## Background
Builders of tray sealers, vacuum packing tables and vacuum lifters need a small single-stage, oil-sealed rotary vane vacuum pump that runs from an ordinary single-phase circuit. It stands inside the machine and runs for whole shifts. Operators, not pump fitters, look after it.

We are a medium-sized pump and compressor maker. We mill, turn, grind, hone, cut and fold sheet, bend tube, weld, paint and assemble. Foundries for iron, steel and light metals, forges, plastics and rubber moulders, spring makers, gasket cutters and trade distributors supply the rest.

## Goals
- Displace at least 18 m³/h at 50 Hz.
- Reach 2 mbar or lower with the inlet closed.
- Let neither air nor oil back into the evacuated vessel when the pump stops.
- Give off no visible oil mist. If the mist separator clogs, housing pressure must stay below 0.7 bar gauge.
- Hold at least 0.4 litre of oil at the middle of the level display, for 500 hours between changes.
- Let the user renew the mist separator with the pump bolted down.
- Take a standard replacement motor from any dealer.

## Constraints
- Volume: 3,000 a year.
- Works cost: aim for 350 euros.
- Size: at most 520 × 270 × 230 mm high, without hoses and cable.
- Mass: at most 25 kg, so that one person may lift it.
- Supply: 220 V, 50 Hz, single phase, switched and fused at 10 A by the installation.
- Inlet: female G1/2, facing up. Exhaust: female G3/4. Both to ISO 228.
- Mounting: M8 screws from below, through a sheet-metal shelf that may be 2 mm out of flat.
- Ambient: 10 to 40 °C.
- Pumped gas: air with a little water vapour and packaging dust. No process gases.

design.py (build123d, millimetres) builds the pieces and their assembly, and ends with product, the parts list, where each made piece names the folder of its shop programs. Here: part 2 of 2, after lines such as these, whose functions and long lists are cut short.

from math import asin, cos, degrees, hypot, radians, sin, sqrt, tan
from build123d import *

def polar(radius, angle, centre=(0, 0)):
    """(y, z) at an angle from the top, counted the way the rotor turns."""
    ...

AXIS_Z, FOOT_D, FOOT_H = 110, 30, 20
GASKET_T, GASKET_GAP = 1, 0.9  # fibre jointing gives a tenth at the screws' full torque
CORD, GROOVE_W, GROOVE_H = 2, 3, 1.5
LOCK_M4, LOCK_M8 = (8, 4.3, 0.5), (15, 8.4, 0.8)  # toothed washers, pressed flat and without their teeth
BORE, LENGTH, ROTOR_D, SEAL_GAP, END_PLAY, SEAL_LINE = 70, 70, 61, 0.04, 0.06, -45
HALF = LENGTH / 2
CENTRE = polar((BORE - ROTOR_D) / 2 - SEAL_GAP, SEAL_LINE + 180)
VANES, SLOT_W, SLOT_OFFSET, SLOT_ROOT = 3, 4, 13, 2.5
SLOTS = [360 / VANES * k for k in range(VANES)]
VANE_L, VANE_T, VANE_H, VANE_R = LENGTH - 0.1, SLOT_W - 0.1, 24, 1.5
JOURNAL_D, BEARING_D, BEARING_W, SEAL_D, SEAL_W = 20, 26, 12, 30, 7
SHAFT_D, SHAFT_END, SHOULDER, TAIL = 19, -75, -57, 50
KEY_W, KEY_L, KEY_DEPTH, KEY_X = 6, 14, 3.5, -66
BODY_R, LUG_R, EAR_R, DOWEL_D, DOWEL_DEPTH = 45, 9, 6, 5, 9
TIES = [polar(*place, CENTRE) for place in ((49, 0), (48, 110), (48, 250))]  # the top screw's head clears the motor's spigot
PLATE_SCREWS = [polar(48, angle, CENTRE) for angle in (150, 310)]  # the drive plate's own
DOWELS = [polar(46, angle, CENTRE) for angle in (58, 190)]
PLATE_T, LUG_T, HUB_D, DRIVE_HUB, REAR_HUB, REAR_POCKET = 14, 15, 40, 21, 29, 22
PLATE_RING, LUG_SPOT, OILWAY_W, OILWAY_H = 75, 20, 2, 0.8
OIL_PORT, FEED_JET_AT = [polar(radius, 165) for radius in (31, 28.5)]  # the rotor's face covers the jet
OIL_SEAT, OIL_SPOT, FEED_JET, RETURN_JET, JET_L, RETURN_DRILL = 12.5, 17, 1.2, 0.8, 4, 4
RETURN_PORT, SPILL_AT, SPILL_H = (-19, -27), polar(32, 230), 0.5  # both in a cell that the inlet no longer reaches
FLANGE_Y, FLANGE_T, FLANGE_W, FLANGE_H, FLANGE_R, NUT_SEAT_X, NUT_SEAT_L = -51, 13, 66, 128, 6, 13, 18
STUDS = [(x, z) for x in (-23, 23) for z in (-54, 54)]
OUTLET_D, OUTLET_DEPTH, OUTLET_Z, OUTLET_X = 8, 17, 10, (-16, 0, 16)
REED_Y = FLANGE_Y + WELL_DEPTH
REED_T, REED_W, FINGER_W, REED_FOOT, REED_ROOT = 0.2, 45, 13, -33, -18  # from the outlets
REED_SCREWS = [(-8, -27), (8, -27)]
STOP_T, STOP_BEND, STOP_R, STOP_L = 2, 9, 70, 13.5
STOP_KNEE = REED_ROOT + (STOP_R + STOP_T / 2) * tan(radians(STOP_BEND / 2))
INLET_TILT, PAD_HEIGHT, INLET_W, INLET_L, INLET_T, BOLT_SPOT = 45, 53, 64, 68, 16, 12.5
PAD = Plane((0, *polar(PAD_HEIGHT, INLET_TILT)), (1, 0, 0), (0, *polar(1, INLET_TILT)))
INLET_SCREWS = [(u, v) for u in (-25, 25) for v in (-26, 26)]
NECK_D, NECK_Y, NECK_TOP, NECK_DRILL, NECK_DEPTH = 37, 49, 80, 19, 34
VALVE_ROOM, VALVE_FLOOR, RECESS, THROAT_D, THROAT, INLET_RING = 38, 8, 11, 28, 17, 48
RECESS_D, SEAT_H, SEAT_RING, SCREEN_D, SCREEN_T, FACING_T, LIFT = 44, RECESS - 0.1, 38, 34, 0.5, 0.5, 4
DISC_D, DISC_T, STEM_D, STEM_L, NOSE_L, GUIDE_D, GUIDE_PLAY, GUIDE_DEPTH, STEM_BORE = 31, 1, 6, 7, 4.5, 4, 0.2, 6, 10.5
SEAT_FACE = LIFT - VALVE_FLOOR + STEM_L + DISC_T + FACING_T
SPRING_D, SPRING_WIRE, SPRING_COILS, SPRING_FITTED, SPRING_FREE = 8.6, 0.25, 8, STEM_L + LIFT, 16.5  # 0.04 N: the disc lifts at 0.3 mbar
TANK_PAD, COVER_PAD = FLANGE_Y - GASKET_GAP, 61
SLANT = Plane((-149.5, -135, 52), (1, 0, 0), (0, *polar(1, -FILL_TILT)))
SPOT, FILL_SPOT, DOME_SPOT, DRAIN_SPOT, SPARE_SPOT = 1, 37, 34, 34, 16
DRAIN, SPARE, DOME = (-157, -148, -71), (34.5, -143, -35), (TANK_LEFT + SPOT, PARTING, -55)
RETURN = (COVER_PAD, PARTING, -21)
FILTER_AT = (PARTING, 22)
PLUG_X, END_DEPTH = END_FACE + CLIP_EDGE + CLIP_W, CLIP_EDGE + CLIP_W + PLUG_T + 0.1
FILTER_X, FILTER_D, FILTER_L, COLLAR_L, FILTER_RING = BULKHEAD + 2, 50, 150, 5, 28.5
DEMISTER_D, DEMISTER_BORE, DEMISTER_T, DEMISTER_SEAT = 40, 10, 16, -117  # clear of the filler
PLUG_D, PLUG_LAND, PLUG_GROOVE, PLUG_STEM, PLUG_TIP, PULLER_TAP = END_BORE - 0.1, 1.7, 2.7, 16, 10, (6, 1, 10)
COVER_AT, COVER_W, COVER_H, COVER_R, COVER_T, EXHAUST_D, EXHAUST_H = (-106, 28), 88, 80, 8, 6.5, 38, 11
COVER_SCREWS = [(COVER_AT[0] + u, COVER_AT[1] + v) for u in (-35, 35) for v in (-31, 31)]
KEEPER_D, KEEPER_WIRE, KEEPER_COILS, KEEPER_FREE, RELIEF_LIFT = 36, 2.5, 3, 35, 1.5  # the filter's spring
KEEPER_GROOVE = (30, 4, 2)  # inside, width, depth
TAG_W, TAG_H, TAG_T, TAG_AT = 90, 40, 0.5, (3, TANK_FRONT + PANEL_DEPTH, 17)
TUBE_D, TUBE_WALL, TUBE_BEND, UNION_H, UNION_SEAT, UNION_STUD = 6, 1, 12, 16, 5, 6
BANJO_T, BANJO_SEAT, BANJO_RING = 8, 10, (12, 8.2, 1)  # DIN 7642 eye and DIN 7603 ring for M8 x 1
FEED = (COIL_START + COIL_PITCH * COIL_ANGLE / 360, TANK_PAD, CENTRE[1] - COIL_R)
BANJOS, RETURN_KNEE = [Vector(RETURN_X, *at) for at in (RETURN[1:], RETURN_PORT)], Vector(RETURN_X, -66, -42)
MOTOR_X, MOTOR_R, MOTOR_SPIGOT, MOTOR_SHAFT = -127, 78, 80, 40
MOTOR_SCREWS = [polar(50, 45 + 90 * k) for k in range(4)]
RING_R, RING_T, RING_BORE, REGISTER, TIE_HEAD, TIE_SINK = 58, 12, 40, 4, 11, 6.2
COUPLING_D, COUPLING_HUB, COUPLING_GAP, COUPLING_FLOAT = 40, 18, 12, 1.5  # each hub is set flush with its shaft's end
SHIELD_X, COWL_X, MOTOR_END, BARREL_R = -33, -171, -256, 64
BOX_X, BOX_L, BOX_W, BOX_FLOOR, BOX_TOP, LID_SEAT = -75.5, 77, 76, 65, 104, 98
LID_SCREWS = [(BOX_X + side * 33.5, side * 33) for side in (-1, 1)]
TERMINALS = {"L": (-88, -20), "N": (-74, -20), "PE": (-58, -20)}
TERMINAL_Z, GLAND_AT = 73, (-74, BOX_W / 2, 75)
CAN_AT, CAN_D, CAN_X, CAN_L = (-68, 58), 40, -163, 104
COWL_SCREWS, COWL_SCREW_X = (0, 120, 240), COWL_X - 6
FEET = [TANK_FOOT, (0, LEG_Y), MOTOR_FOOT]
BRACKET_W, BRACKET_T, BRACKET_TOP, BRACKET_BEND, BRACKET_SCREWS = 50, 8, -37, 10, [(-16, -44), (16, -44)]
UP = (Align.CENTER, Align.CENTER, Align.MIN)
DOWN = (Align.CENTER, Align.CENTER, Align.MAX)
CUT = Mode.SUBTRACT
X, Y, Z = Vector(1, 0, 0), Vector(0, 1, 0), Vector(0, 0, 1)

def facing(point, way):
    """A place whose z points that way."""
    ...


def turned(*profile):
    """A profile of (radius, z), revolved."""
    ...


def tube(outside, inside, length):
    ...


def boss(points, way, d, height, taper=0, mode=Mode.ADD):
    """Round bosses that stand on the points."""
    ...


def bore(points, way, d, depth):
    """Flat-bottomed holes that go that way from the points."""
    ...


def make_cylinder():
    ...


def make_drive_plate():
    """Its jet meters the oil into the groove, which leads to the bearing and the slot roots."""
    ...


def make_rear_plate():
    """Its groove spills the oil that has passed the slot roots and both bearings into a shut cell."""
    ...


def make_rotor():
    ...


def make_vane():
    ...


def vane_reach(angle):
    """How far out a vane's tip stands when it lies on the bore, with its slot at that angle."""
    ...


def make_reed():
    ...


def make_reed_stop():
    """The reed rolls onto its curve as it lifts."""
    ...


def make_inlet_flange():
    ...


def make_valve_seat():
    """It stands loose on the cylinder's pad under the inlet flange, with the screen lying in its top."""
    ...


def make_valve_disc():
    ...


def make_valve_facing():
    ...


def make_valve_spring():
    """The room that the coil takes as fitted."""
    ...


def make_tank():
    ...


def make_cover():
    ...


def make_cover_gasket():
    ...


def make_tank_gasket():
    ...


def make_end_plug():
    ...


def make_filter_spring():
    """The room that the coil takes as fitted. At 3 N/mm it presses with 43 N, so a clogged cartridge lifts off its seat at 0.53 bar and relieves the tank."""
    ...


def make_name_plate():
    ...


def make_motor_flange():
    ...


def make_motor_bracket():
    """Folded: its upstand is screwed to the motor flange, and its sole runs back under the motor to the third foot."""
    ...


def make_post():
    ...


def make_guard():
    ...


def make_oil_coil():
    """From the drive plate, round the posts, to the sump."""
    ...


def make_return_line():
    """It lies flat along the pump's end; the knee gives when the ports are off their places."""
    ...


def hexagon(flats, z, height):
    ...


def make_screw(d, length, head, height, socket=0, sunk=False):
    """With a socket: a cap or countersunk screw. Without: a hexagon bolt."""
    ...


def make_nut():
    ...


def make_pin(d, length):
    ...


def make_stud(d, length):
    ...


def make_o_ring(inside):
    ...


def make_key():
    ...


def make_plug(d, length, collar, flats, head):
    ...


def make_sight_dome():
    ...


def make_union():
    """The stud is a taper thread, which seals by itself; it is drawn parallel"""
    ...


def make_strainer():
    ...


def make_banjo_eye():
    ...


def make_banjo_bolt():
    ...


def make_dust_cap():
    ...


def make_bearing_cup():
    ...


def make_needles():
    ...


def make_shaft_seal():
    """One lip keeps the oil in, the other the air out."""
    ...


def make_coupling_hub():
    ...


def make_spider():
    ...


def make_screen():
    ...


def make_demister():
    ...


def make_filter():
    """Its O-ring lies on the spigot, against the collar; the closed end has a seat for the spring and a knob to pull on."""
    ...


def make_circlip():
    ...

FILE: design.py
def make_foot():
    r = FOOT_D / 2
    return turned((0, 7), (4, 7), (4, 0), (r - 1, 0), (r, 1), (r, FOOT_H), (4, FOOT_H), (4, FOOT_H + 9.4), (3.4, FOOT_H + 10), (0, FOOT_H + 10))


def make_motor_frame():
    with BuildPart() as frame:
        with BuildSketch(Plane.YZ.offset(COWL_X)):
            with GridLocations(0, 11, 1, 11):  # fins
                Rectangle(2 * MOTOR_R, 2.5)
            with GridLocations(11, 0, 5, 1):
                Rectangle(2.5, MOTOR_R, align=(Align.CENTER, Align.MAX))
            Circle(MOTOR_R - 0.5, mode=Mode.INTERSECT)
            Circle(BARREL_R)
            Rectangle(62, BOX_FLOOR, align=(Align.CENTER, Align.MIN))
            with Locations(CAN_AT):
                Circle(CAN_D / 2, mode=CUT)
        extrude(amount=SHIELD_X - COWL_X)
        boss([(COWL_X, 0, 0)], -X, 2 * BARREL_R, 25, 20)
        for angle in COWL_SCREWS:
            out = Vector(0, *polar(1, angle))
            boss([X * COWL_SCREW_X], out, 12, MOTOR_R - 1.3)
            bore([X * COWL_SCREW_X + out * MOTOR_R], -out, 4, 12)
        with BuildSketch(Plane.XY.offset(BOX_FLOOR)):  # floor of the terminal box
            with Locations((BOX_X, 0)):
                RectangleRounded(BOX_L + 2, BOX_W + 2, 3)
        extrude(amount=-9)
        with Locations((CAN_X + CAN_L + 10, -BOX_W / 2 - 4, BOX_FLOOR - 1)):  # duct of the capacitor's leads
            Box(19, 19, 14, align=DOWN)
        with Locations((TERMINALS["L"][0] + 7, TERMINALS["L"][1], BOX_FLOOR)):  # terminal board
            Box(28, 16, TERMINAL_Z - BOX_FLOOR, align=UP)
        boss([(*TERMINALS["PE"], BOX_FLOOR)], Z, 10, TERMINAL_Z - BOX_FLOOR)
        bore([(*at, TERMINAL_Z) for at in TERMINALS.values()], -Z, 4, 10)
        bore([(*at, BOX_FLOOR) for at in LID_SCREWS], -Z, 4, 8.5)
        with Locations((GLAND_AT[0], GLAND_AT[1] - 3, GLAND_AT[2])):  # cable entry
            Box(20, 6, 20)
        bore([GLAND_AT], -Y, 12, 6)
        bore([(0, 0, 0)], -X, JOURNAL_D + 0.1, -MOTOR_END)
    return frame.part


def make_motor_shield():
    lugs = [(SHIELD_X, *polar(71, 45 + 90 * k)) for k in range(4)]
    with BuildPart() as shield:
        boss([(SHIELD_X, 0, 0)], X, 2 * BARREL_R, -SHIELD_X - 5)
        fillet(shield.edges().group_by(Axis.X)[-1], 10)
        boss([(SHIELD_X, 0, 0)], X, 2 * BARREL_R + 3, 7)
        boss([(0, 0, 0)], -X, 110, 6)
        boss([(0, 0, 0)], X, MOTOR_SPIGOT - 0.02, 3)
        boss(lugs, X, 14, 12)
        boss(lugs, X, 8.5, 16)
        bore([(0, *at) for at in MOTOR_SCREWS], -X, 6, 16)
        bore([(SHIELD_X, 0, 0)], X, JOURNAL_D + 0.1, 40)
    return shield.part


def make_motor_cowl():
    with BuildPart() as cowl:
        for wall, mode in ((0, Mode.ADD), (1, CUT)):
            with BuildSketch():
                with BuildLine():
                    EllipticalCenterArc((MOTOR_END + 52, 40), 52 - wall, MOTOR_R - 40 - wall, start_angle=90, arc_size=90)
                    Polyline((MOTOR_END + wall, 40), (MOTOR_END + wall, 0), (COWL_X, 0), (COWL_X, MOTOR_R - wall), (MOTOR_END + 52, MOTOR_R - wall))
                make_face()
            revolve(axis=Axis.X, mode=mode)
        with BuildSketch(Plane.YZ.offset(MOTOR_END)):  # air grille
            with Locations(*[at for at in GridLocations(10, 10, 9, 9).local_locations if at.position.length < 41]):
                Rectangle(7.5, 7.5)
        extrude(amount=5, mode=CUT)
        for angle in COWL_SCREWS:
            bore([X * COWL_SCREW_X], (0, *polar(1, angle)), 4.5, MOTOR_R + 1)
    return cowl.part


def make_motor_shaft():
    with BuildPart() as shaft:
        boss([(0, 0, 0)], X, SHAFT_D, MOTOR_SHAFT)
        boss([(0, 0, 0)], -X, JOURNAL_D, -MOTOR_END - 24)
        with BuildSketch():
            with Locations((MOTOR_SHAFT - 17, 0)):
                SlotOverall(30, KEY_W)
        extrude(amount=SHAFT_D / 2 + KEY_W - KEY_DEPTH)
        with BuildSketch(Plane.YZ.offset(MOTOR_END + 26)):  # fan
            Circle(18)
            with PolarLocations(36, 7):
                Rectangle(44, 2.5)
        extrude(amount=28)
    return shaft.part


def make_rating_plate():
    with BuildPart() as plate:
        Box(54, 58, 0.8, align=UP)
    return plate.part


def make_terminal_lid():
    with BuildPart() as lid:
        for wall, mode in ((0, Mode.ADD), (2, CUT)):
            with BuildSketch(Plane.XY.offset(BOX_FLOOR)):
                with Locations((BOX_X, 0)):
                    RectangleRounded(BOX_L - 2 * wall, BOX_W - 2 * wall, 3)
                if wall:
                    with Locations(*LID_SCREWS):
                        RectangleRounded(16, 16, 6, mode=CUT)
            extrude(amount=BOX_TOP - BOX_FLOOR - wall, mode=mode)
        fillet(lid.edges().group_by(Axis.Z)[-1], 1.2)
        with BuildSketch(Plane.XY.offset(LID_SEAT)):
            with Locations(*LID_SCREWS):
                RectangleRounded(12, 12, 4)
        extrude(amount=10, mode=CUT)
        bore([(*at, LID_SEAT) for at in LID_SCREWS], -Z, 4.5, LID_SEAT - BOX_FLOOR)
        with Locations(GLAND_AT):
            Box(20.2, 6, 20.2, mode=CUT)
    return lid.part


def make_capacitor():
    with BuildPart() as can:
        Cylinder(CAN_D / 2, CAN_L, align=UP)
        fillet(can.edges().group_by(Axis.Z)[0], 4)
        fillet(can.edges().group_by(Axis.Z)[-1], 1.5)
    return can.part


def make_capacitor_cap():
    return turned((0, 0), (16.5, 0), (16.5, 6), (14, 8), (0, 8))


def make_gland():
    with BuildPart() as gland:
        Cylinder(6, 7, align=DOWN)
        add(hexagon(15, 0, 4))
        add(hexagon(15, 5, 7))
        add(turned((0, 0), (7, 0), (7, 14), (5, 17), (0, 17)))
        Hole(3.15)
    return gland.part


if __name__ == "__main__":
    axis = Pos(0, 0, AXIS_Z)
    motor, pad = axis * Pos(MOTOR_X, 0, 0), axis * PAD.location
    at = lambda point, way: axis * facing(point, way)
    across = lambda x: axis * Plane.YZ.offset(x).location
    along = lambda y: axis * Plane.XZ.offset(-y).location
    squeeze, cover_x, reed = (GASKET_GAP - GASKET_T) / 2, COVER_PAD + GASKET_GAP, along(REED_Y) * Pos(0, OUTLET_Z) * Rot(Z=180)
    bearings = [at((side * (HALF + 1 + BEARING_W / 2), 0, 0), X * side) for side in (-1, 1)]
    hubs = [across(MOTOR_X + MOTOR_SHAFT - COUPLING_HUB) * Rot(Z=90), across(SHAFT_END + COUPLING_HUB) * Rot(180, 0, 90)]
    unions = [((-HALF - OIL_SEAT, *OIL_PORT), -X), (FEED, Y)]
    eyes = [axis * Plane(eye, (RETURN_KNEE - eye).cross(X), X).location for eye in BANJOS]
    banjo_bolt = Pos(Z=BANJO_T / 2 + BANJO_RING[2]) * make_banjo_bolt()
    fill, dome, drain, spare = axis * SLANT.offset(-SPOT).location, at(DOME, -X), axis * Pos(DRAIN) * Rot(X=90), at(SPARE, -Y)
    vane, post, cup, needles, hub, union, foot = make_vane(), make_post(), make_bearing_cup(), make_needles(), make_coupling_hub(), make_union(), make_foot()
    cap_screw, small_screw = make_screw(6, 25, 10, 6, 5), make_screw(4, 8, 8, 3.1, 2.5)
    assembly = Compound(children=[
        axis * make_cylinder(),  # Cylinder-1
        axis * Pos(-HALF, 0, 0) * make_drive_plate(),  # Drive plate-1
        axis * Pos(HALF, 0, 0) * make_rear_plate(),  # Rear plate-1
        axis * make_rotor(),  # Rotor-1
        *[axis * Rot(X=angle) * Pos(0, vane_reach(angle), SLOT_OFFSET) * vane for angle in SLOTS],  # Vane
        *[place * cup for place in bearings],  # Bearing cup
        *[place * needles for place in bearings],  # Bearing needles
        at((-HALF - DRIVE_HUB, 0, 0), X) * make_shaft_seal(),  # Shaft seal-1
        *[at((side * (HALF + GROOVE_H / 2), *CENTRE), X) * make_o_ring(PLATE_RING) for side in (-1, 1)],  # Plate O-ring
        *[at((side * (HALF - DOWEL_DEPTH + 1), *p), X * side) * make_pin(DOWEL_D, 24) for side in (-1, 1) for p in DOWELS],  # Dowel
        *[at((-HALF - LUG_T, *p), -X) * cap_screw for p in PLATE_SCREWS],  # Plate screw
        *[at((HALF + LUG_T, *p), X) * cap_screw for p in TIES],  # Rear screw
        reed * make_reed(),  # Reed-1
        reed * Pos(Z=REED_T) * make_reed_stop(),  # Reed stop-1
        *[reed * Pos(*p, REED_T + STOP_T) * tube(*LOCK_M4) for p in REED_SCREWS],  # Reed lock washer
        *[reed * Pos(*p, REED_T + STOP_T + LOCK_M4[2]) * make_screw(4, 8, 7, 4, 3) for p in REED_SCREWS],  # Reed screw
        axis * make_inlet_flange(),  # Inlet flange-1
        pad * Pos(Z=GROOVE_H / 2) * make_o_ring(INLET_RING),  # Inlet O-ring-1
        *[pad * Pos(*p, INLET_T) * make_screw(6, 25, 10, 4) for p in INLET_SCREWS],  # Inlet bolt
        pad * Pos(Z=SEAT_H - SCREEN_T) * make_screen(),  # Inlet screen-1
        pad * make_valve_seat(),  # Valve seat-1
        pad * Pos(Z=RECESS - GROOVE_H / 2) * make_o_ring(SEAT_RING),  # Seat O-ring-1
        pad * Pos(Z=SEAT_FACE - FACING_T) * make_valve_facing(),  # Valve facing-1
        pad * Pos(Z=LIFT - VALVE_FLOOR) * make_valve_disc(),  # Valve disc-1
        pad * Pos(Z=-VALVE_FLOOR) * make_valve_spring(),  # Valve spring-1
        pad * Pos(Z=-VALVE_FLOOR - GUIDE_DEPTH) * make_pin(GUIDE_D, 16),  # Valve guide-1
        at((0, NECK_Y, NECK_TOP), Z) * make_dust_cap(),  # Dust cap-1
        axis * make_tank(),  # Oil tank-1
        along(FLANGE_Y - squeeze) * make_tank_gasket(),  # Tank gasket-1
        *[at((x, TANK_PAD - 16, z), Y) * make_pin(8, 16 + 25) for x, z in STUDS],  # Tank stud
        *[at((x, FLANGE_Y + FLANGE_T, z), Y) * tube(*LOCK_M8) for x, z in STUDS],  # Tank lock washer
        *[at((x, FLANGE_Y + FLANGE_T + LOCK_M8[2], z), Y) * make_nut() for x, z in STUDS],  # Tank nut
        across(COVER_PAD + squeeze) * make_cover_gasket(),  # Cover gasket-1
        across(cover_x) * make_cover(),  # Exhaust cover-1
        *[across(cover_x + COVER_T) * Pos(*p) * make_screw(6, 20, 13.44, 3.72, 4, sunk=True) for p in COVER_SCREWS],  # Cover screw
        at((FILTER_X, *FILTER_AT), X) * make_filter(),  # Mist filter-1
        at((FILTER_X - COLLAR_L - 0.85, *FILTER_AT), X) * make_o_ring(FILTER_RING),  # Filter O-ring-1
        at((FILTER_X + FILTER_L, *FILTER_AT), X) * make_filter_spring(),  # Filter spring-1
        at((DEMISTER_SEAT, *FILTER_AT), -X) * make_demister(),  # Demister-1
        at((PLUG_X, *FILTER_AT), X) * make_end_plug(),  # End plug-1
        at((PLUG_X + PLUG_LAND + PLUG_GROOVE / 2, *FILTER_AT), X) * make_o_ring(48.5),  # Plug O-ring-1
        across(PLUG_X - 2) * Pos(*FILTER_AT) * make_circlip(),  # Circlip-1
        *[place * tube(31, 26.2, 2) for place in (fill, dome)],  # Sealing ring
        fill * Pos(Z=2) * make_plug(26, 16, 31, 24, 10),  # Fill plug-1
        dome * Pos(Z=2) * make_sight_dome(),  # Sight dome-1
        drain * tube(27, 22.2, 1.5),  # Drain ring-1
        drain * Pos(Z=1.5) * make_plug(22, 14, 27, 19, 8),  # Drain plug-1
        spare * tube(10, 6.2, 1),  # Blanking ring-1
        spare * Pos(Z=1) * make_screw(6, 12, 10, 6, 5),  # Blanking screw-1
        axis * Pos(TAG_AT) * Rot(X=90) * make_name_plate(),  # Name plate-1
        *[at(*port) * union for port in unions],  # Tube fitting
        at(Vector(FEED) - Y * UNION_STUD, -Y) * make_strainer(),  # Oil strainer-1
        *[place * make_banjo_eye() for place in eyes],  # Banjo eye
        *[place * facing(way * BANJO_T / 2, way) * tube(*BANJO_RING) for way in (-Z, Z) for place in eyes],  # Banjo ring
        eyes[0] * banjo_bolt,  # Banjo bolt-1
        eyes[1] * banjo_bolt,  # Return check valve-1
        axis * make_oil_coil(),  # Oil coil-1
        axis * make_return_line(),  # Return line-1
        *[at((MOTOR_X + RING_T, *p), X) * post for p in TIES],  # Post
        across(MOTOR_X) * make_motor_flange(),  # Motor flange-1
        axis * make_motor_bracket(),  # Motor bracket-1
        *[at((MOTOR_X + RING_T + BRACKET_T, *p), X) * make_screw(6, 16, 10, 6, 5) for p in BRACKET_SCREWS],  # Bracket screw
        across(MOTOR_X + REGISTER) * make_guard(),  # Coupling guard-1
        *[at((MOTOR_X + TIE_SINK, *p), -X) * make_screw(6, 100, 10, 6, 5) for p in TIES],  # Tie screw
        *[at((MOTOR_X + RING_T, *p), X) * cap_screw for p in MOTOR_SCREWS],  # Motor screw
        axis * Rot(X=90) * Pos(KEY_X, 0, SHAFT_D / 2 - KEY_DEPTH) * make_key(),  # Key-1
        *[place * hub for place in hubs],  # Coupling hub
        *[place * facing((0, SHAFT_D / 2 + KEY_W - KEY_DEPTH + 6, COUPLING_HUB / 2), Y) * make_stud(5, 6) for place in hubs],  # Set screw
        hubs[0] * Pos(Z=COUPLING_HUB + COUPLING_FLOAT) * make_spider(),  # Coupling spider-1
        motor * make_motor_frame(),  # Motor frame-1
        motor * make_motor_shield(),  # Motor shield-1
        motor * make_motor_cowl(),  # Motor cowl-1
        motor * Rot(X=90) * make_motor_shaft(),  # Motor shaft-1
        motor * Pos(COWL_X + 29, 0, BOX_FLOOR) * make_rating_plate(),  # Rating plate-1
        motor * make_terminal_lid(),  # Terminal lid-1
        motor * facing((CAN_X, *CAN_AT), X) * make_capacitor(),  # Capacitor-1
        motor * facing((CAN_X + CAN_L, *CAN_AT), X) * make_capacitor_cap(),  # Capacitor cap-1
        motor * facing(GLAND_AT, Y) * make_gland(),  # Cable gland-1
        *[motor * Rot(X=-angle) * Pos(COWL_SCREW_X, 0, MOTOR_R) * small_screw for angle in COWL_SCREWS],  # Cowl screw
        *[motor * Pos(*TERMINALS[name], TERMINAL_Z + 0.8) * small_screw for name in "LN"],  # Terminal screw
        motor * Pos(*TERMINALS["PE"], TERMINAL_Z + 0.8) * tube(*LOCK_M4),  # Earth lock washer-1
        motor * Pos(*TERMINALS["PE"], TERMINAL_Z + 0.8 + LOCK_M4[2]) * small_screw,  # Earth screw-1
        *[motor * Pos(*p, LID_SEAT) * make_screw(4, 40, 8, 3.1, 2.5) for p in LID_SCREWS],  # Lid screw
        *[Pos(*p) * foot for p in FEET],  # Rubber foot
    ])

    GREY = "#b4b5b8 paint"
    MOTOR = "single-phase induction motor IEC 80 B14, 220 V 750 W, 2880 rpm, with 25 uF run capacitor and thermal cut-out"
    BEARING, COUPLING = "drawn cup needle bearing HK2012, 20 x 26 x 12", "short jaw coupling 40 x 48, bore 19, 17 N m"
    made = lambda folder, material, finish, **more: {"folder": folder, "material": material, "finish": finish, **more}
    unit = lambda name, material, finish, grams, *threads: {"bought": name, "material": material, "finish": finish, "grams": grams, "threads": list(threads)}
    thread = lambda male, d, pitch, start, way: {"male": male, "d": d, "pitch": pitch, "from": Vector(start), "to": Vector(start) + way}
    stub = lambda d, pitch, length: thread(True, d, pitch, (0, 0, 0), Z * -length)
    copies = lambda name, count, first=1: [f"{name}-{k}" for k in range(first, first + count)]
    put = lambda what, way, travel=40: {"put": what if isinstance(what, list) else [what], "from": way, "travel": travel}
    spot = lambda *point: Vector(*point) + Z * AXIS_Z
    on_pad = lambda height: spot(PAD.offset(height).origin)
    on_motor = lambda *point: spot(*point) + X * MOTOR_X
    ring_end = lambda name, screw: {"on": screw, "by": "ring M4", "at": on_motor(*TERMINALS[name], TERMINAL_Z), "out": Y, "row": Z}
    INLET, CORES = PAD.z_dir, [("L", "brown", 5.2), ("N", "blue", 5.2), ("PE", "green-yellow", 0)]
    product = {
        "name": "Oil-sealed rotary vane vacuum pump, 20 m3/h",
        "yearly": 3000,
        "pieces": {
            "Cylinder": made("cylinder", "cast iron", GREY),
            "Drive plate": made("drive_plate", "cast iron", GREY),
            "Rear plate": made("rear_plate", "cast iron", GREY),
            "Rotor": made("rotor", "steel C45", "bright steel"),
            "Vane": made("vane", "G10 laminate", "#4a4a3c plastic"),
            "Reed": made("reed", "spring steel", "steel", flexible=True),
            "Reed stop": made("reed_stop", "mild steel S235", "steel"),
            "Inlet flange": made("inlet_flange", "cast iron", GREY),
            "Valve seat": made("valve_seat", "aluminium 6061-T6", "aluminium"),
            "Valve disc": made("valve_disc", "aluminium 6061-T6", "aluminium"),
            "Valve facing": made("valve_facing", "rubber FKM", "black rubber"),
            "Valve spring": made("valve_spring", "stainless steel 304", "stainless steel"),
            "Oil tank": made("oil_tank", "aluminium A356", GREY),
            "Tank gasket": made("tank_gasket", "aramid paper", "dark grey"),
            "Exhaust cover": made("exhaust_cover", "aluminium A356", GREY),
            "Cover gasket": made("cover_gasket", "aramid paper", "dark grey"),
            "Filter spring": made("filter_spring", "stainless steel 304", "stainless steel"),
            "End plug": made("end_plug", "aluminium 6061-T6", "aluminium"),
            "Name plate": made("name_plate", "aluminium 5052-H32", "aluminium"),
            "Oil coil": made("oil_coil", "copper", GREY),
            "Return line": made("return_line", "copper", GREY),
            "Post": made("post", "free-cutting steel 11SMnPb30", GREY),
            "Motor flange": made("motor_flange", "cast iron", GREY),
            "Motor bracket": made("motor_bracket", "mild steel S235", GREY),
            "Coupling guard": made("coupling_guard", "mild steel S235", GREY),
            # The frame's mass includes the iron and copper inside it
            "Motor frame": unit(MOTOR, "aluminium", "#6c6d70 paint", 8200, thread(False, 12, 1.5, GLAND_AT, Y * -6),
                                *[thread(False, 4, 0.7, (*p, BOX_FLOOR), Z * -8.5) for p in LID_SCREWS], *[thread(False, 4, 0.7, (*p, TERMINAL_Z), Z * -10) for p in TERMINALS.values()],
                                *[thread(False, 4, 0.7, (COWL_SCREW_X, *polar(MOTOR_R - 1.3, a)), Vector(0, *polar(-10.7, a))) for a in COWL_SCREWS]),
            "Motor shield": unit(MOTOR, "aluminium", GREY, 550, *[thread(False, 6, 1, (0, *p), X * -16) for p in MOTOR_SCREWS]),
            "Motor cowl": unit(MOTOR, "mild steel", GREY, 350),
            "Motor shaft": unit(MOTOR, "steel C45", "steel", 950),
            "Rating plate": unit(MOTOR, "aluminium", "aluminium", 7),
            "Capacitor": unit(MOTOR, "aluminium", GREY, 130),
            "Capacitor cap": unit(MOTOR, "PA6", "black plastic", 6),
            "Terminal lid": unit("terminal box lid of the motor", "aluminium", GREY, 110),
            "Cable gland": unit("cable gland M12 x 1.5, nylon, closed on 6.3 mm", "PA6", "black plastic", 5, stub(12, 1.5, 7)),
            "Coupling hub": unit(COUPLING, "aluminium", GREY, 55, thread(False, 5, 0.8, (0, COUPLING_D / 2, COUPLING_HUB / 2), Y * -7.7)),
            "Coupling spider": unit(COUPLING, "polyurethane rubber", "grey rubber", 9),
            "Bearing cup": unit(BEARING, "case-hardened sheet steel", "bright steel", 8),
            "Bearing needles": unit(BEARING, "bearing steel 100Cr6", "bright steel", 6),
            "Shaft seal": unit("rotary shaft seal 20 x 30 x 7, type DC, two opposed sprung lips, FKM", "rubber FKM", "brown rubber", 7),
            "Mist filter": unit("oil mist filter cartridge 50 x 150, glass microfibre", "glass fibre", "white", 90),
            "Demister": unit("knitted wire mesh demister pad 40 x 10 x 16", "stainless steel 304", "stainless steel", 8),
            "Inlet screen": unit("woven wire mesh disc 34 x 0.5", "stainless steel 304", "stainless steel", 2),
            "Circlip": unit("bore circlip DIN 472 52 x 2, groove 55 x 2.15", "spring steel", GREY, 9),
            "Fill plug": unit("screw plug DIN910 M26x1.5, steel, hexagon head 24", "mild steel S235", "zinc steel", 120, stub(26, 1.5, 16)),
            "Drain plug": unit("screw plug DIN910 M22x1.5, steel, hexagon head 19", "mild steel S235", GREY, 76, stub(22, 1.5, 14)),
            "Sight dome": unit("domed oil sight glass M26x1.5, clear polyamide", "PA12", "clear amber", 18, stub(26, 1.5, 11)),
            # Each flat ring is squeezed by the thread of its plug or dome, but drawn as sold
            "Sealing ring": unit("flat sealing ring DIN 7603 26 x 31 x 2, fibre, for M26", "vulcanised fibre", "dark grey", 1),
            "Drain ring": unit("flat sealing ring DIN 7603 22 x 27 x 1.5, aluminium, for M22", "aluminium", "aluminium", 1),
            "Blanking ring": unit("flat sealing ring DIN 7603 6 x 10 x 1, fibre, for M6", "vulcanised fibre", "black", 0.1),
            "Tube fitting": unit("straight compression fitting M8x1 taper, tube 6 mm, brass", "brass", GREY, 12, stub(8, 1, 6)),
            "Oil strainer": unit("push-in thimble strainer 6.4 x 26, shank 4, brass gauze 0.3 mm", "brass", "brass", 1),
            "Banjo eye": unit("banjo eye DIN 7642 for M8, solder socket for tube 6 mm, brass", "brass", GREY, 8),
            "Banjo ring": unit("flat sealing ring DIN 7603 8 x 12 x 1, copper, for M8", "copper", "copper", 0.5),
            "Banjo bolt": unit("banjo bolt DIN 7643 M8x1 x 17", "free-cutting steel 11SMnPb30", GREY, 9, thread(True, 8, 1, Z * -8, Z * -9)),
            "Return check valve": unit("banjo bolt M8x1 x 17 with ball check valve, flow toward the tip, opens at 0.1 bar", "free-cutting steel 11SMnPb30", GREY, 10, thread(True, 8, 1, Z * -8, Z * -9)),
            "Tank stud": unit("stud DIN 835 M8x25, 8.8, metal end 16", "bolt steel 23MnB4", GREY, 14, thread(True, 8, 1.25, (0, 0, 0), Z * 16), thread(True, 8, 1.25, Z * 21, Z * 20)),
            "Dust cap": unit("push-in dust cap for G1/2", "LDPE", "#b4b5b8 plastic", 1),
            "Rubber foot": unit("rubber buffer mount 30 x 20 M8, stud 10 mm and tapped hole", "rubber NBR", "#6b6d4c rubber", 40, thread(True, 8, 1.25, (0, 0, FOOT_H), Z * 10),
                                thread(False, 8, 1.25, (0, 0, 0), Z * 7)),
            "Earth lock washer": unit("toothed lock washer DIN 6797 A 4.3", "spring steel", "zinc steel", 0.1),
            "Reed lock washer": unit("toothed lock washer DIN 6797 A 4.3", "spring steel", "blackened steel", 0.1),
            "Tank lock washer": unit("toothed lock washer DIN 6797 A 8.4", "spring steel", GREY, 0.5),
            "Key": unit("parallel key DIN6885 A 6 x 6 x 14, steel C45", "steel C45", "bright steel", 3.6),
            **{name: {"bought": f"ORING {size}x2", "material": "rubber FKM"} for name, size in (("Plate O-ring", PLATE_RING), ("Inlet O-ring", INLET_RING), ("Seat O-ring", SEAT_RING), ("Filter O-ring", FILTER_RING), ("Plug O-ring", 48.5))},
            # Screws, plugs, fittings and hubs are bought bare and sprayed with the finished pump
            **{name: {"bought": size, "finish": GREY} for name, size in {
                "Plate screw": "ISO4762 M6x25", "Rear screw": "ISO4762 M6x25", "Motor screw": "ISO4762 M6x25", "Bracket screw": "ISO4762 M6x16", "Inlet bolt": "ISO4017 M6x25", "Cover screw": "ISO10642 M6x20",
                "Tank nut": "ISO4032 M8", "Cowl screw": "ISO7045 M4x8", "Lid screw": "ISO7045 M4x40"}.items()},
            **{name: {"bought": size} for name, size in {
                "Dowel": "ISO2338 5x24", "Valve guide": "ISO2338 4x16", "Tie screw": "ISO4762 M6x100", "Reed screw": "ISO4762 M4x8",
                "Blanking screw": "ISO4762 M6x12", "Set screw": "ISO4026 M5x6", "Terminal screw": "ISO7045 M4x8", "Earth screw": "ISO7045 M4x8"}.items()},
        },
        "bodies": {
            "frame": ["Cylinder-1"],
            "rotor": ["Rotor-1", "Key-1", "Motor shaft-1", "Coupling spider-1", *copies("Coupling hub", 2), *copies("Set screw", 2), *copies("Bearing needles", 2)],
            **{f"vane {k}": [f"Vane-{k}"] for k in (1, 2, 3)},
            "valve": ["Valve disc-1", "Valve facing-1"],
            "cartridge": ["Mist filter-1", "Filter O-ring-1"],
            "cap": ["Dust cap-1"],
        },
        "joins": [
            ["Bearing cup-1", "Drive plate-1", "press"], ["Bearing cup-2", "Rear plate-1", "press"], ["Shaft seal-1", "Drive plate-1", "press"],  # the seal's rim is sold oversize and drawn as fitted
            *[[pin, "Cylinder-1", "press"] for pin in (*copies("Dowel", 4), "Valve guide-1")],  # a light H7/m6 drive fit, as tight as grey iron bears, drawn at nominal size
            ["Coupling guard-1", "Motor flange-1", "press"], ["Oil strainer-1", "Tube fitting-2", "press"],
            ["Demister-1", "End plug-1", "press"],  # the knit is only pushed in by hand, then shut in between plug and bulkhead
            ["Valve facing-1", "Valve disc-1", "glue"], ["Name plate-1", "Oil tank-1", "glue"], ["Circlip-1", "Oil tank-1", "snap"],
            # Each nut swages an olive onto its tube and can be undone; body, olive and nut are one piece
            *[[end, "Oil coil-1", "crimp"] for end in copies("Tube fitting", 2)], *[[eye, "Return line-1", "solder"] for eye in copies("Banjo eye", 2)],
        ],
        "joints": [
            {"name": "rotor", "type": "hinge", "on": "frame", "moves": "rotor", "at": spot(0, 0, 0), "axis": -X},
            *[{"name": f"vane {k}", "type": "slide", "on": "rotor", "moves": f"vane {k}", "at": spot(Vector(0, VANE_H, SLOT_OFFSET).rotate(Axis.X, angle)), "axis": Y.rotate(Axis.X, angle),
               "range": [end(map(vane_reach, range(360))) - vane_reach(angle) for end in (min, max)], "holds_by": "load"} for k, angle in enumerate(SLOTS, 1)],  # the load is centrifugal; at rest the upper vanes drop back
            {"name": "inlet valve", "type": "slide", "on": "frame", "moves": "valve", "at": on_pad(0), "axis": -INLET, "range": [0, LIFT]},
            {"name": "relief", "type": "slide", "on": "frame", "moves": "cartridge", "at": spot(FILTER_X - COLLAR_L, *FILTER_AT), "axis": X, "range": [0, RELIEF_LIFT], "holds_by": "load"},
            {"name": "dust cap", "type": "slide", "on": "frame", "moves": "cap", "at": spot(0, NECK_Y, NECK_TOP), "axis": Z, "range": [0, 40], "loose": True},  # it sticks on the crests of a thread that is drawn plain
        ],
        "followers": [{"joint": f"vane {k}", "between": [f"Vane-{k}", "Cylinder-1"], "toward": 1} for k in (1, 2, 3)],  # pushed by centrifugal force and oil, not by a spring or their weight
        "limbs": [{"name": "reed", "of": "Reed-1", "box": [[-REED_W, STOP_KNEE, -1], [REED_W, FINGER_W, 1]], "at": spot(0, REED_Y - REED_T, OUTLET_Z - STOP_KNEE), "axis": -X, "range": [0, STOP_BEND]}],
        "stops": [{"joint": "inlet valve", "at": 0, "between": ["Valve facing-1", "Valve seat-1"]}, {"joint": "inlet valve", "at": LIFT, "between": ["Valve disc-1", "Cylinder-1"]},
                  {"joint": "relief", "at": 0, "between": ["Filter O-ring-1", "Oil tank-1"]}],
        "springs": [{"copy": "Valve spring-1", "from": ["frame", on_pad(-VALVE_FLOOR)], "to": ["valve", on_pad(SPRING_FITTED - VALVE_FLOOR)]},
                    {"copy": "Filter spring-1", "from": ["cartridge", spot(FILTER_X + FILTER_L, *FILTER_AT)], "to": ["frame", spot(cover_x + KEEPER_GROOVE[2], *FILTER_AT)]}],
        "order": [
            {"put": ["Cylinder-1"]}, put("Valve guide-1", INLET),
            {"group": "drive end", "steps": [{"put": ["Drive plate-1"]}, put(["Bearing cup-1", "Bearing needles-1"], X), put("Plate O-ring-1", X), put("Tube fitting-1", -X)]},  # a stepped mandrel sets each cup's depth
            put("@drive end", -X), put(copies("Plate screw", 2), -X), put("Rotor-1", X, 130), put(copies("Vane", VANES), X, 90),  # two shim strips lie over the seal line, with their tails out of the outlets
            {"group": "rear end", "steps": [{"put": ["Rear plate-1"]}, put(["Bearing cup-2", "Bearing needles-2"], -X), put("Plate O-ring-2", -X)]},
            put("@rear end", X), put(copies("Rear screw", 3), X),  # both plates are pushed until the rotor bears on the shims, then tightened
            put(copies("Dowel", 2), -X), put(copies("Dowel", 2, 3), X),  # into holes reamed through plate and cylinder as they are set; then the shims are drawn
            put("Shaft seal-1", -X),  # over a sleeve that covers the keyway
            put("Key-1", -Y, 60), put("Oil coil-1", -X, 80),  # its nut is tightened before hub and guard are in the way
            {"group": "pump hub", "steps": [{"put": ["Coupling hub-2"]}, put("Set screw-2", -Y)]}, put("@pump hub", -X), put("Coupling spider-1", -X),
            {"group": "adapter", "steps": [{"put": ["Motor flange-1"]}, put("Coupling guard-1", X), put("Motor bracket-1", X), put(copies("Bracket screw", 2), X)]},
            put(copies("Post", 3), -X, 60), put("@adapter", -X, 80), put(copies("Tie screw", 3), -X, 120),
            put("Reed-1", -Y), put("Reed stop-1", -Y), put(copies("Reed lock washer", 2), -Y), put(copies("Reed screw", 2), -Y),
            {"group": "valve", "steps": [{"put": ["Valve disc-1"]}, put("Valve facing-1", INLET)]}, put("Valve spring-1", INLET), put("@valve", INLET),
            {"group": "inlet", "steps": [{"put": ["Inlet flange-1"]}, put("Inlet screen-1", -INLET), put("Seat O-ring-1", -INLET), put("Valve seat-1", -INLET), put("Inlet O-ring-1", -INLET)]},
            put("@inlet", INLET), put(copies("Inlet bolt", 4), INLET, 60),
            {"group": "motor", "steps": [
                {"put": ["Motor frame-1", "Motor shield-1", "Motor shaft-1", "Motor cowl-1", "Rating plate-1", "Capacitor-1", "Capacitor cap-1"]},
                *[put(f"Cowl screw-{k + 1}", (0, *polar(1, angle))) for k, angle in enumerate(COWL_SCREWS)],
                put("Cable gland-1", Y), put("Coupling hub-1", X), put("Set screw-1", -Y, 60)]},
            put("@motor", -X, 80), *[{"put": [f"Motor screw-{k}"], "path": [X * 26, Vector(0, *p) * 1.5]} for k, p in enumerate(MOTOR_SCREWS, 1)],
            {"group": "tank", "steps": [
                {"put": ["Oil tank-1"]}, put(copies("Tank stud", 4), Y), put("Tank gasket-1", Y),
                {"group": "pick-up", "steps": [{"put": ["Tube fitting-2"]}, put("Oil strainer-1", -Y)]}, put("@pick-up", Y),
                {"group": "filter", "steps": [{"put": ["Mist filter-1"]}, put("Filter O-ring-1", -X)]}, put("@filter", X, 200),
                put("Filter spring-1", X), put("Cover gasket-1", X), put("Exhaust cover-1", X), put(copies("Cover screw", 4), X),
                {"group": "plug", "steps": [{"put": ["End plug-1"]}, put("Plug O-ring-1", X), put("Demister-1", X)]}, put("@plug", -X, 80), put("Circlip-1", -X),
                put("Sealing ring-1", SLANT.z_dir), put("Fill plug-1", SLANT.z_dir), put("Sealing ring-2", -X), put("Sight dome-1", -X),
                put("Drain ring-1", -Y), put("Drain plug-1", -Y), put("Blanking ring-1", -Y), put("Blanking screw-1", -Y), put("Name plate-1", -Y)]},
            put("@tank", -Y, 60), *[{"put": [f"Tank {name}-{k}"], "path": [Y * lift, Z * z]} for name, lift in (("lock washer", 11.5), ("nut", 10.7)) for k, (_, z) in enumerate(STUDS, 1)],
            {"group": "return", "steps": [{"put": ["Return line-1"]}, *[put(f"Banjo eye-{k}", (eye - RETURN_KNEE).normalized()) for k, eye in enumerate(BANJOS, 1)]]},
            put(copies("Banjo ring", 2), X), put("@return", X), put(copies("Banjo ring", 2, 3), X), put(["Banjo bolt-1", "Return check valve-1"], X), put(copies("Rubber foot", 3), -Z),
            put(copies("Terminal screw", 2), Z), put("Earth lock washer-1", Z), put("Earth screw-1", Z),
            put("Terminal lid-1", Z), put(copies("Lid screw", 2), Z, 50), put("Dust cap-1", Z),
        ],
        "show": [{"move": {"dust cap": 40}, "seconds": 0.8}, {"move": {"rotor": 180, "inlet valve": LIFT, "reed": STOP_BEND}, "seconds": 0.8},
                 {"move": {"rotor": 1260}, "seconds": 3.6, "steady": True}, {"move": {"rotor": 1440, "inlet valve": 0, "reed": 0}, "seconds": 0.8}],
        "harnesses": [{  # the supply lead
            "name": "Supply", "after": "Earth screw-1",  # each ring goes on with its screw; the lead is cut short of the installation's switch and fuse
            "ends": {"mains": {"by": "open", "at": on_motor(GLAND_AT) + (0, 52, -70), "out": Z}, "jacket": {"by": "strip", "at": on_motor(GLAND_AT) - Y * 18, "along": -Y},
                     "L": ring_end("L", "Terminal screw-1"), "N": ring_end("N", "Terminal screw-2"), "PE": ring_end("PE", "Earth screw-1")},
            "holds": {"gland": {"by": "Cable gland-1", "at": on_motor(GLAND_AT) + Y * 5, "along": Y}},
            "runs": [["mains", 96, "gland", 23, "jacket"], ["jacket", 34, "L"], ["jacket", 30, "N"], ["jacket", 48, "PE"]],
            "cables": [{"kind": "3x1.0 cable", "d": 6.3, "from": "mains", "to": "jacket", "cores": [[name, name, name, colour, amps] for name, colour, amps in CORES]}],
            "wires": [[name, f"jacket.{name}", f"{name}.1", f"1.0 mm2 {colour}", amps] for name, colour, amps in CORES],
        }],
        "fills": [{"in": "Oil tank-1", "of": "mineral oil", "litres": 0.45}],  # to the middle of the sight dome
        "spec": {
            "size": [459, 240, 214], "grams": 22500, "volts": 220, "watts": 750, "rpm": 2880, "mbar": 1, "range_c": [10, 40],
            "mates": [["Inlet flange-1", "G1/2", spot(0, NECK_Y, NECK_TOP), Z], ["Exhaust cover-1", "G3/4", spot(cover_x + EXHAUST_H, *FILTER_AT), X],
                      *[[foot, "M8", (*p, 0), -Z] for foot, p in zip(copies("Rubber foot", 3), FEET)]],
            "vacuum": ["Inlet flange-1", "Cylinder-1", "Drive plate-1", "Rear plate-1"],
            "wetted": ["Inlet flange-1", "Inlet screen-1", "Valve seat-1", "Valve disc-1", "Valve facing-1", "Valve spring-1", "Valve guide-1", "Cylinder-1", "Drive plate-1", "Rear plate-1", "Rotor-1",
                       *copies("Vane", VANES), "Shaft seal-1", "Reed-1", "Reed stop-1", "Tank gasket-1", "Oil tank-1", "End plug-1", "Demister-1", "Mist filter-1", "Filter spring-1",
                       "Cover gasket-1", "Exhaust cover-1", "Sight dome-1", "Oil strainer-1", "Oil coil-1", "Return line-1"],
            "loads": [{"joint": "rotor", "newton_metres": 2.5}, {"in": "Oil tank-1", "bar": 0.6}],
            "flows": [
                {"of": "air", "in": spot(0, NECK_Y, NECK_TOP - 12), "out": spot(0, *polar(ROTOR_D / 2 + 2, INLET_TILT)), "open": {"inlet valve": LIFT}, "shut": {"inlet valve": 0}},
                {"of": "air", "bar": 0.6, "in": spot(0, REED_Y + 5, OUTLET_Z), "out": spot(cover_x + COVER_T, *FILTER_AT), "open": {"reed": STOP_BEND}, "shut": {"reed": 0}},
                {"of": "oil", "bar": 1, "in": spot(FEED) - Y * 12, "out": spot(-HALF - 2, *FEED_JET_AT)},
                {"of": "oil", "bar": 1, "in": spot(RETURN) - X * 12, "out": spot(HALF + 2, *RETURN_PORT)},
            ],
        },
    }
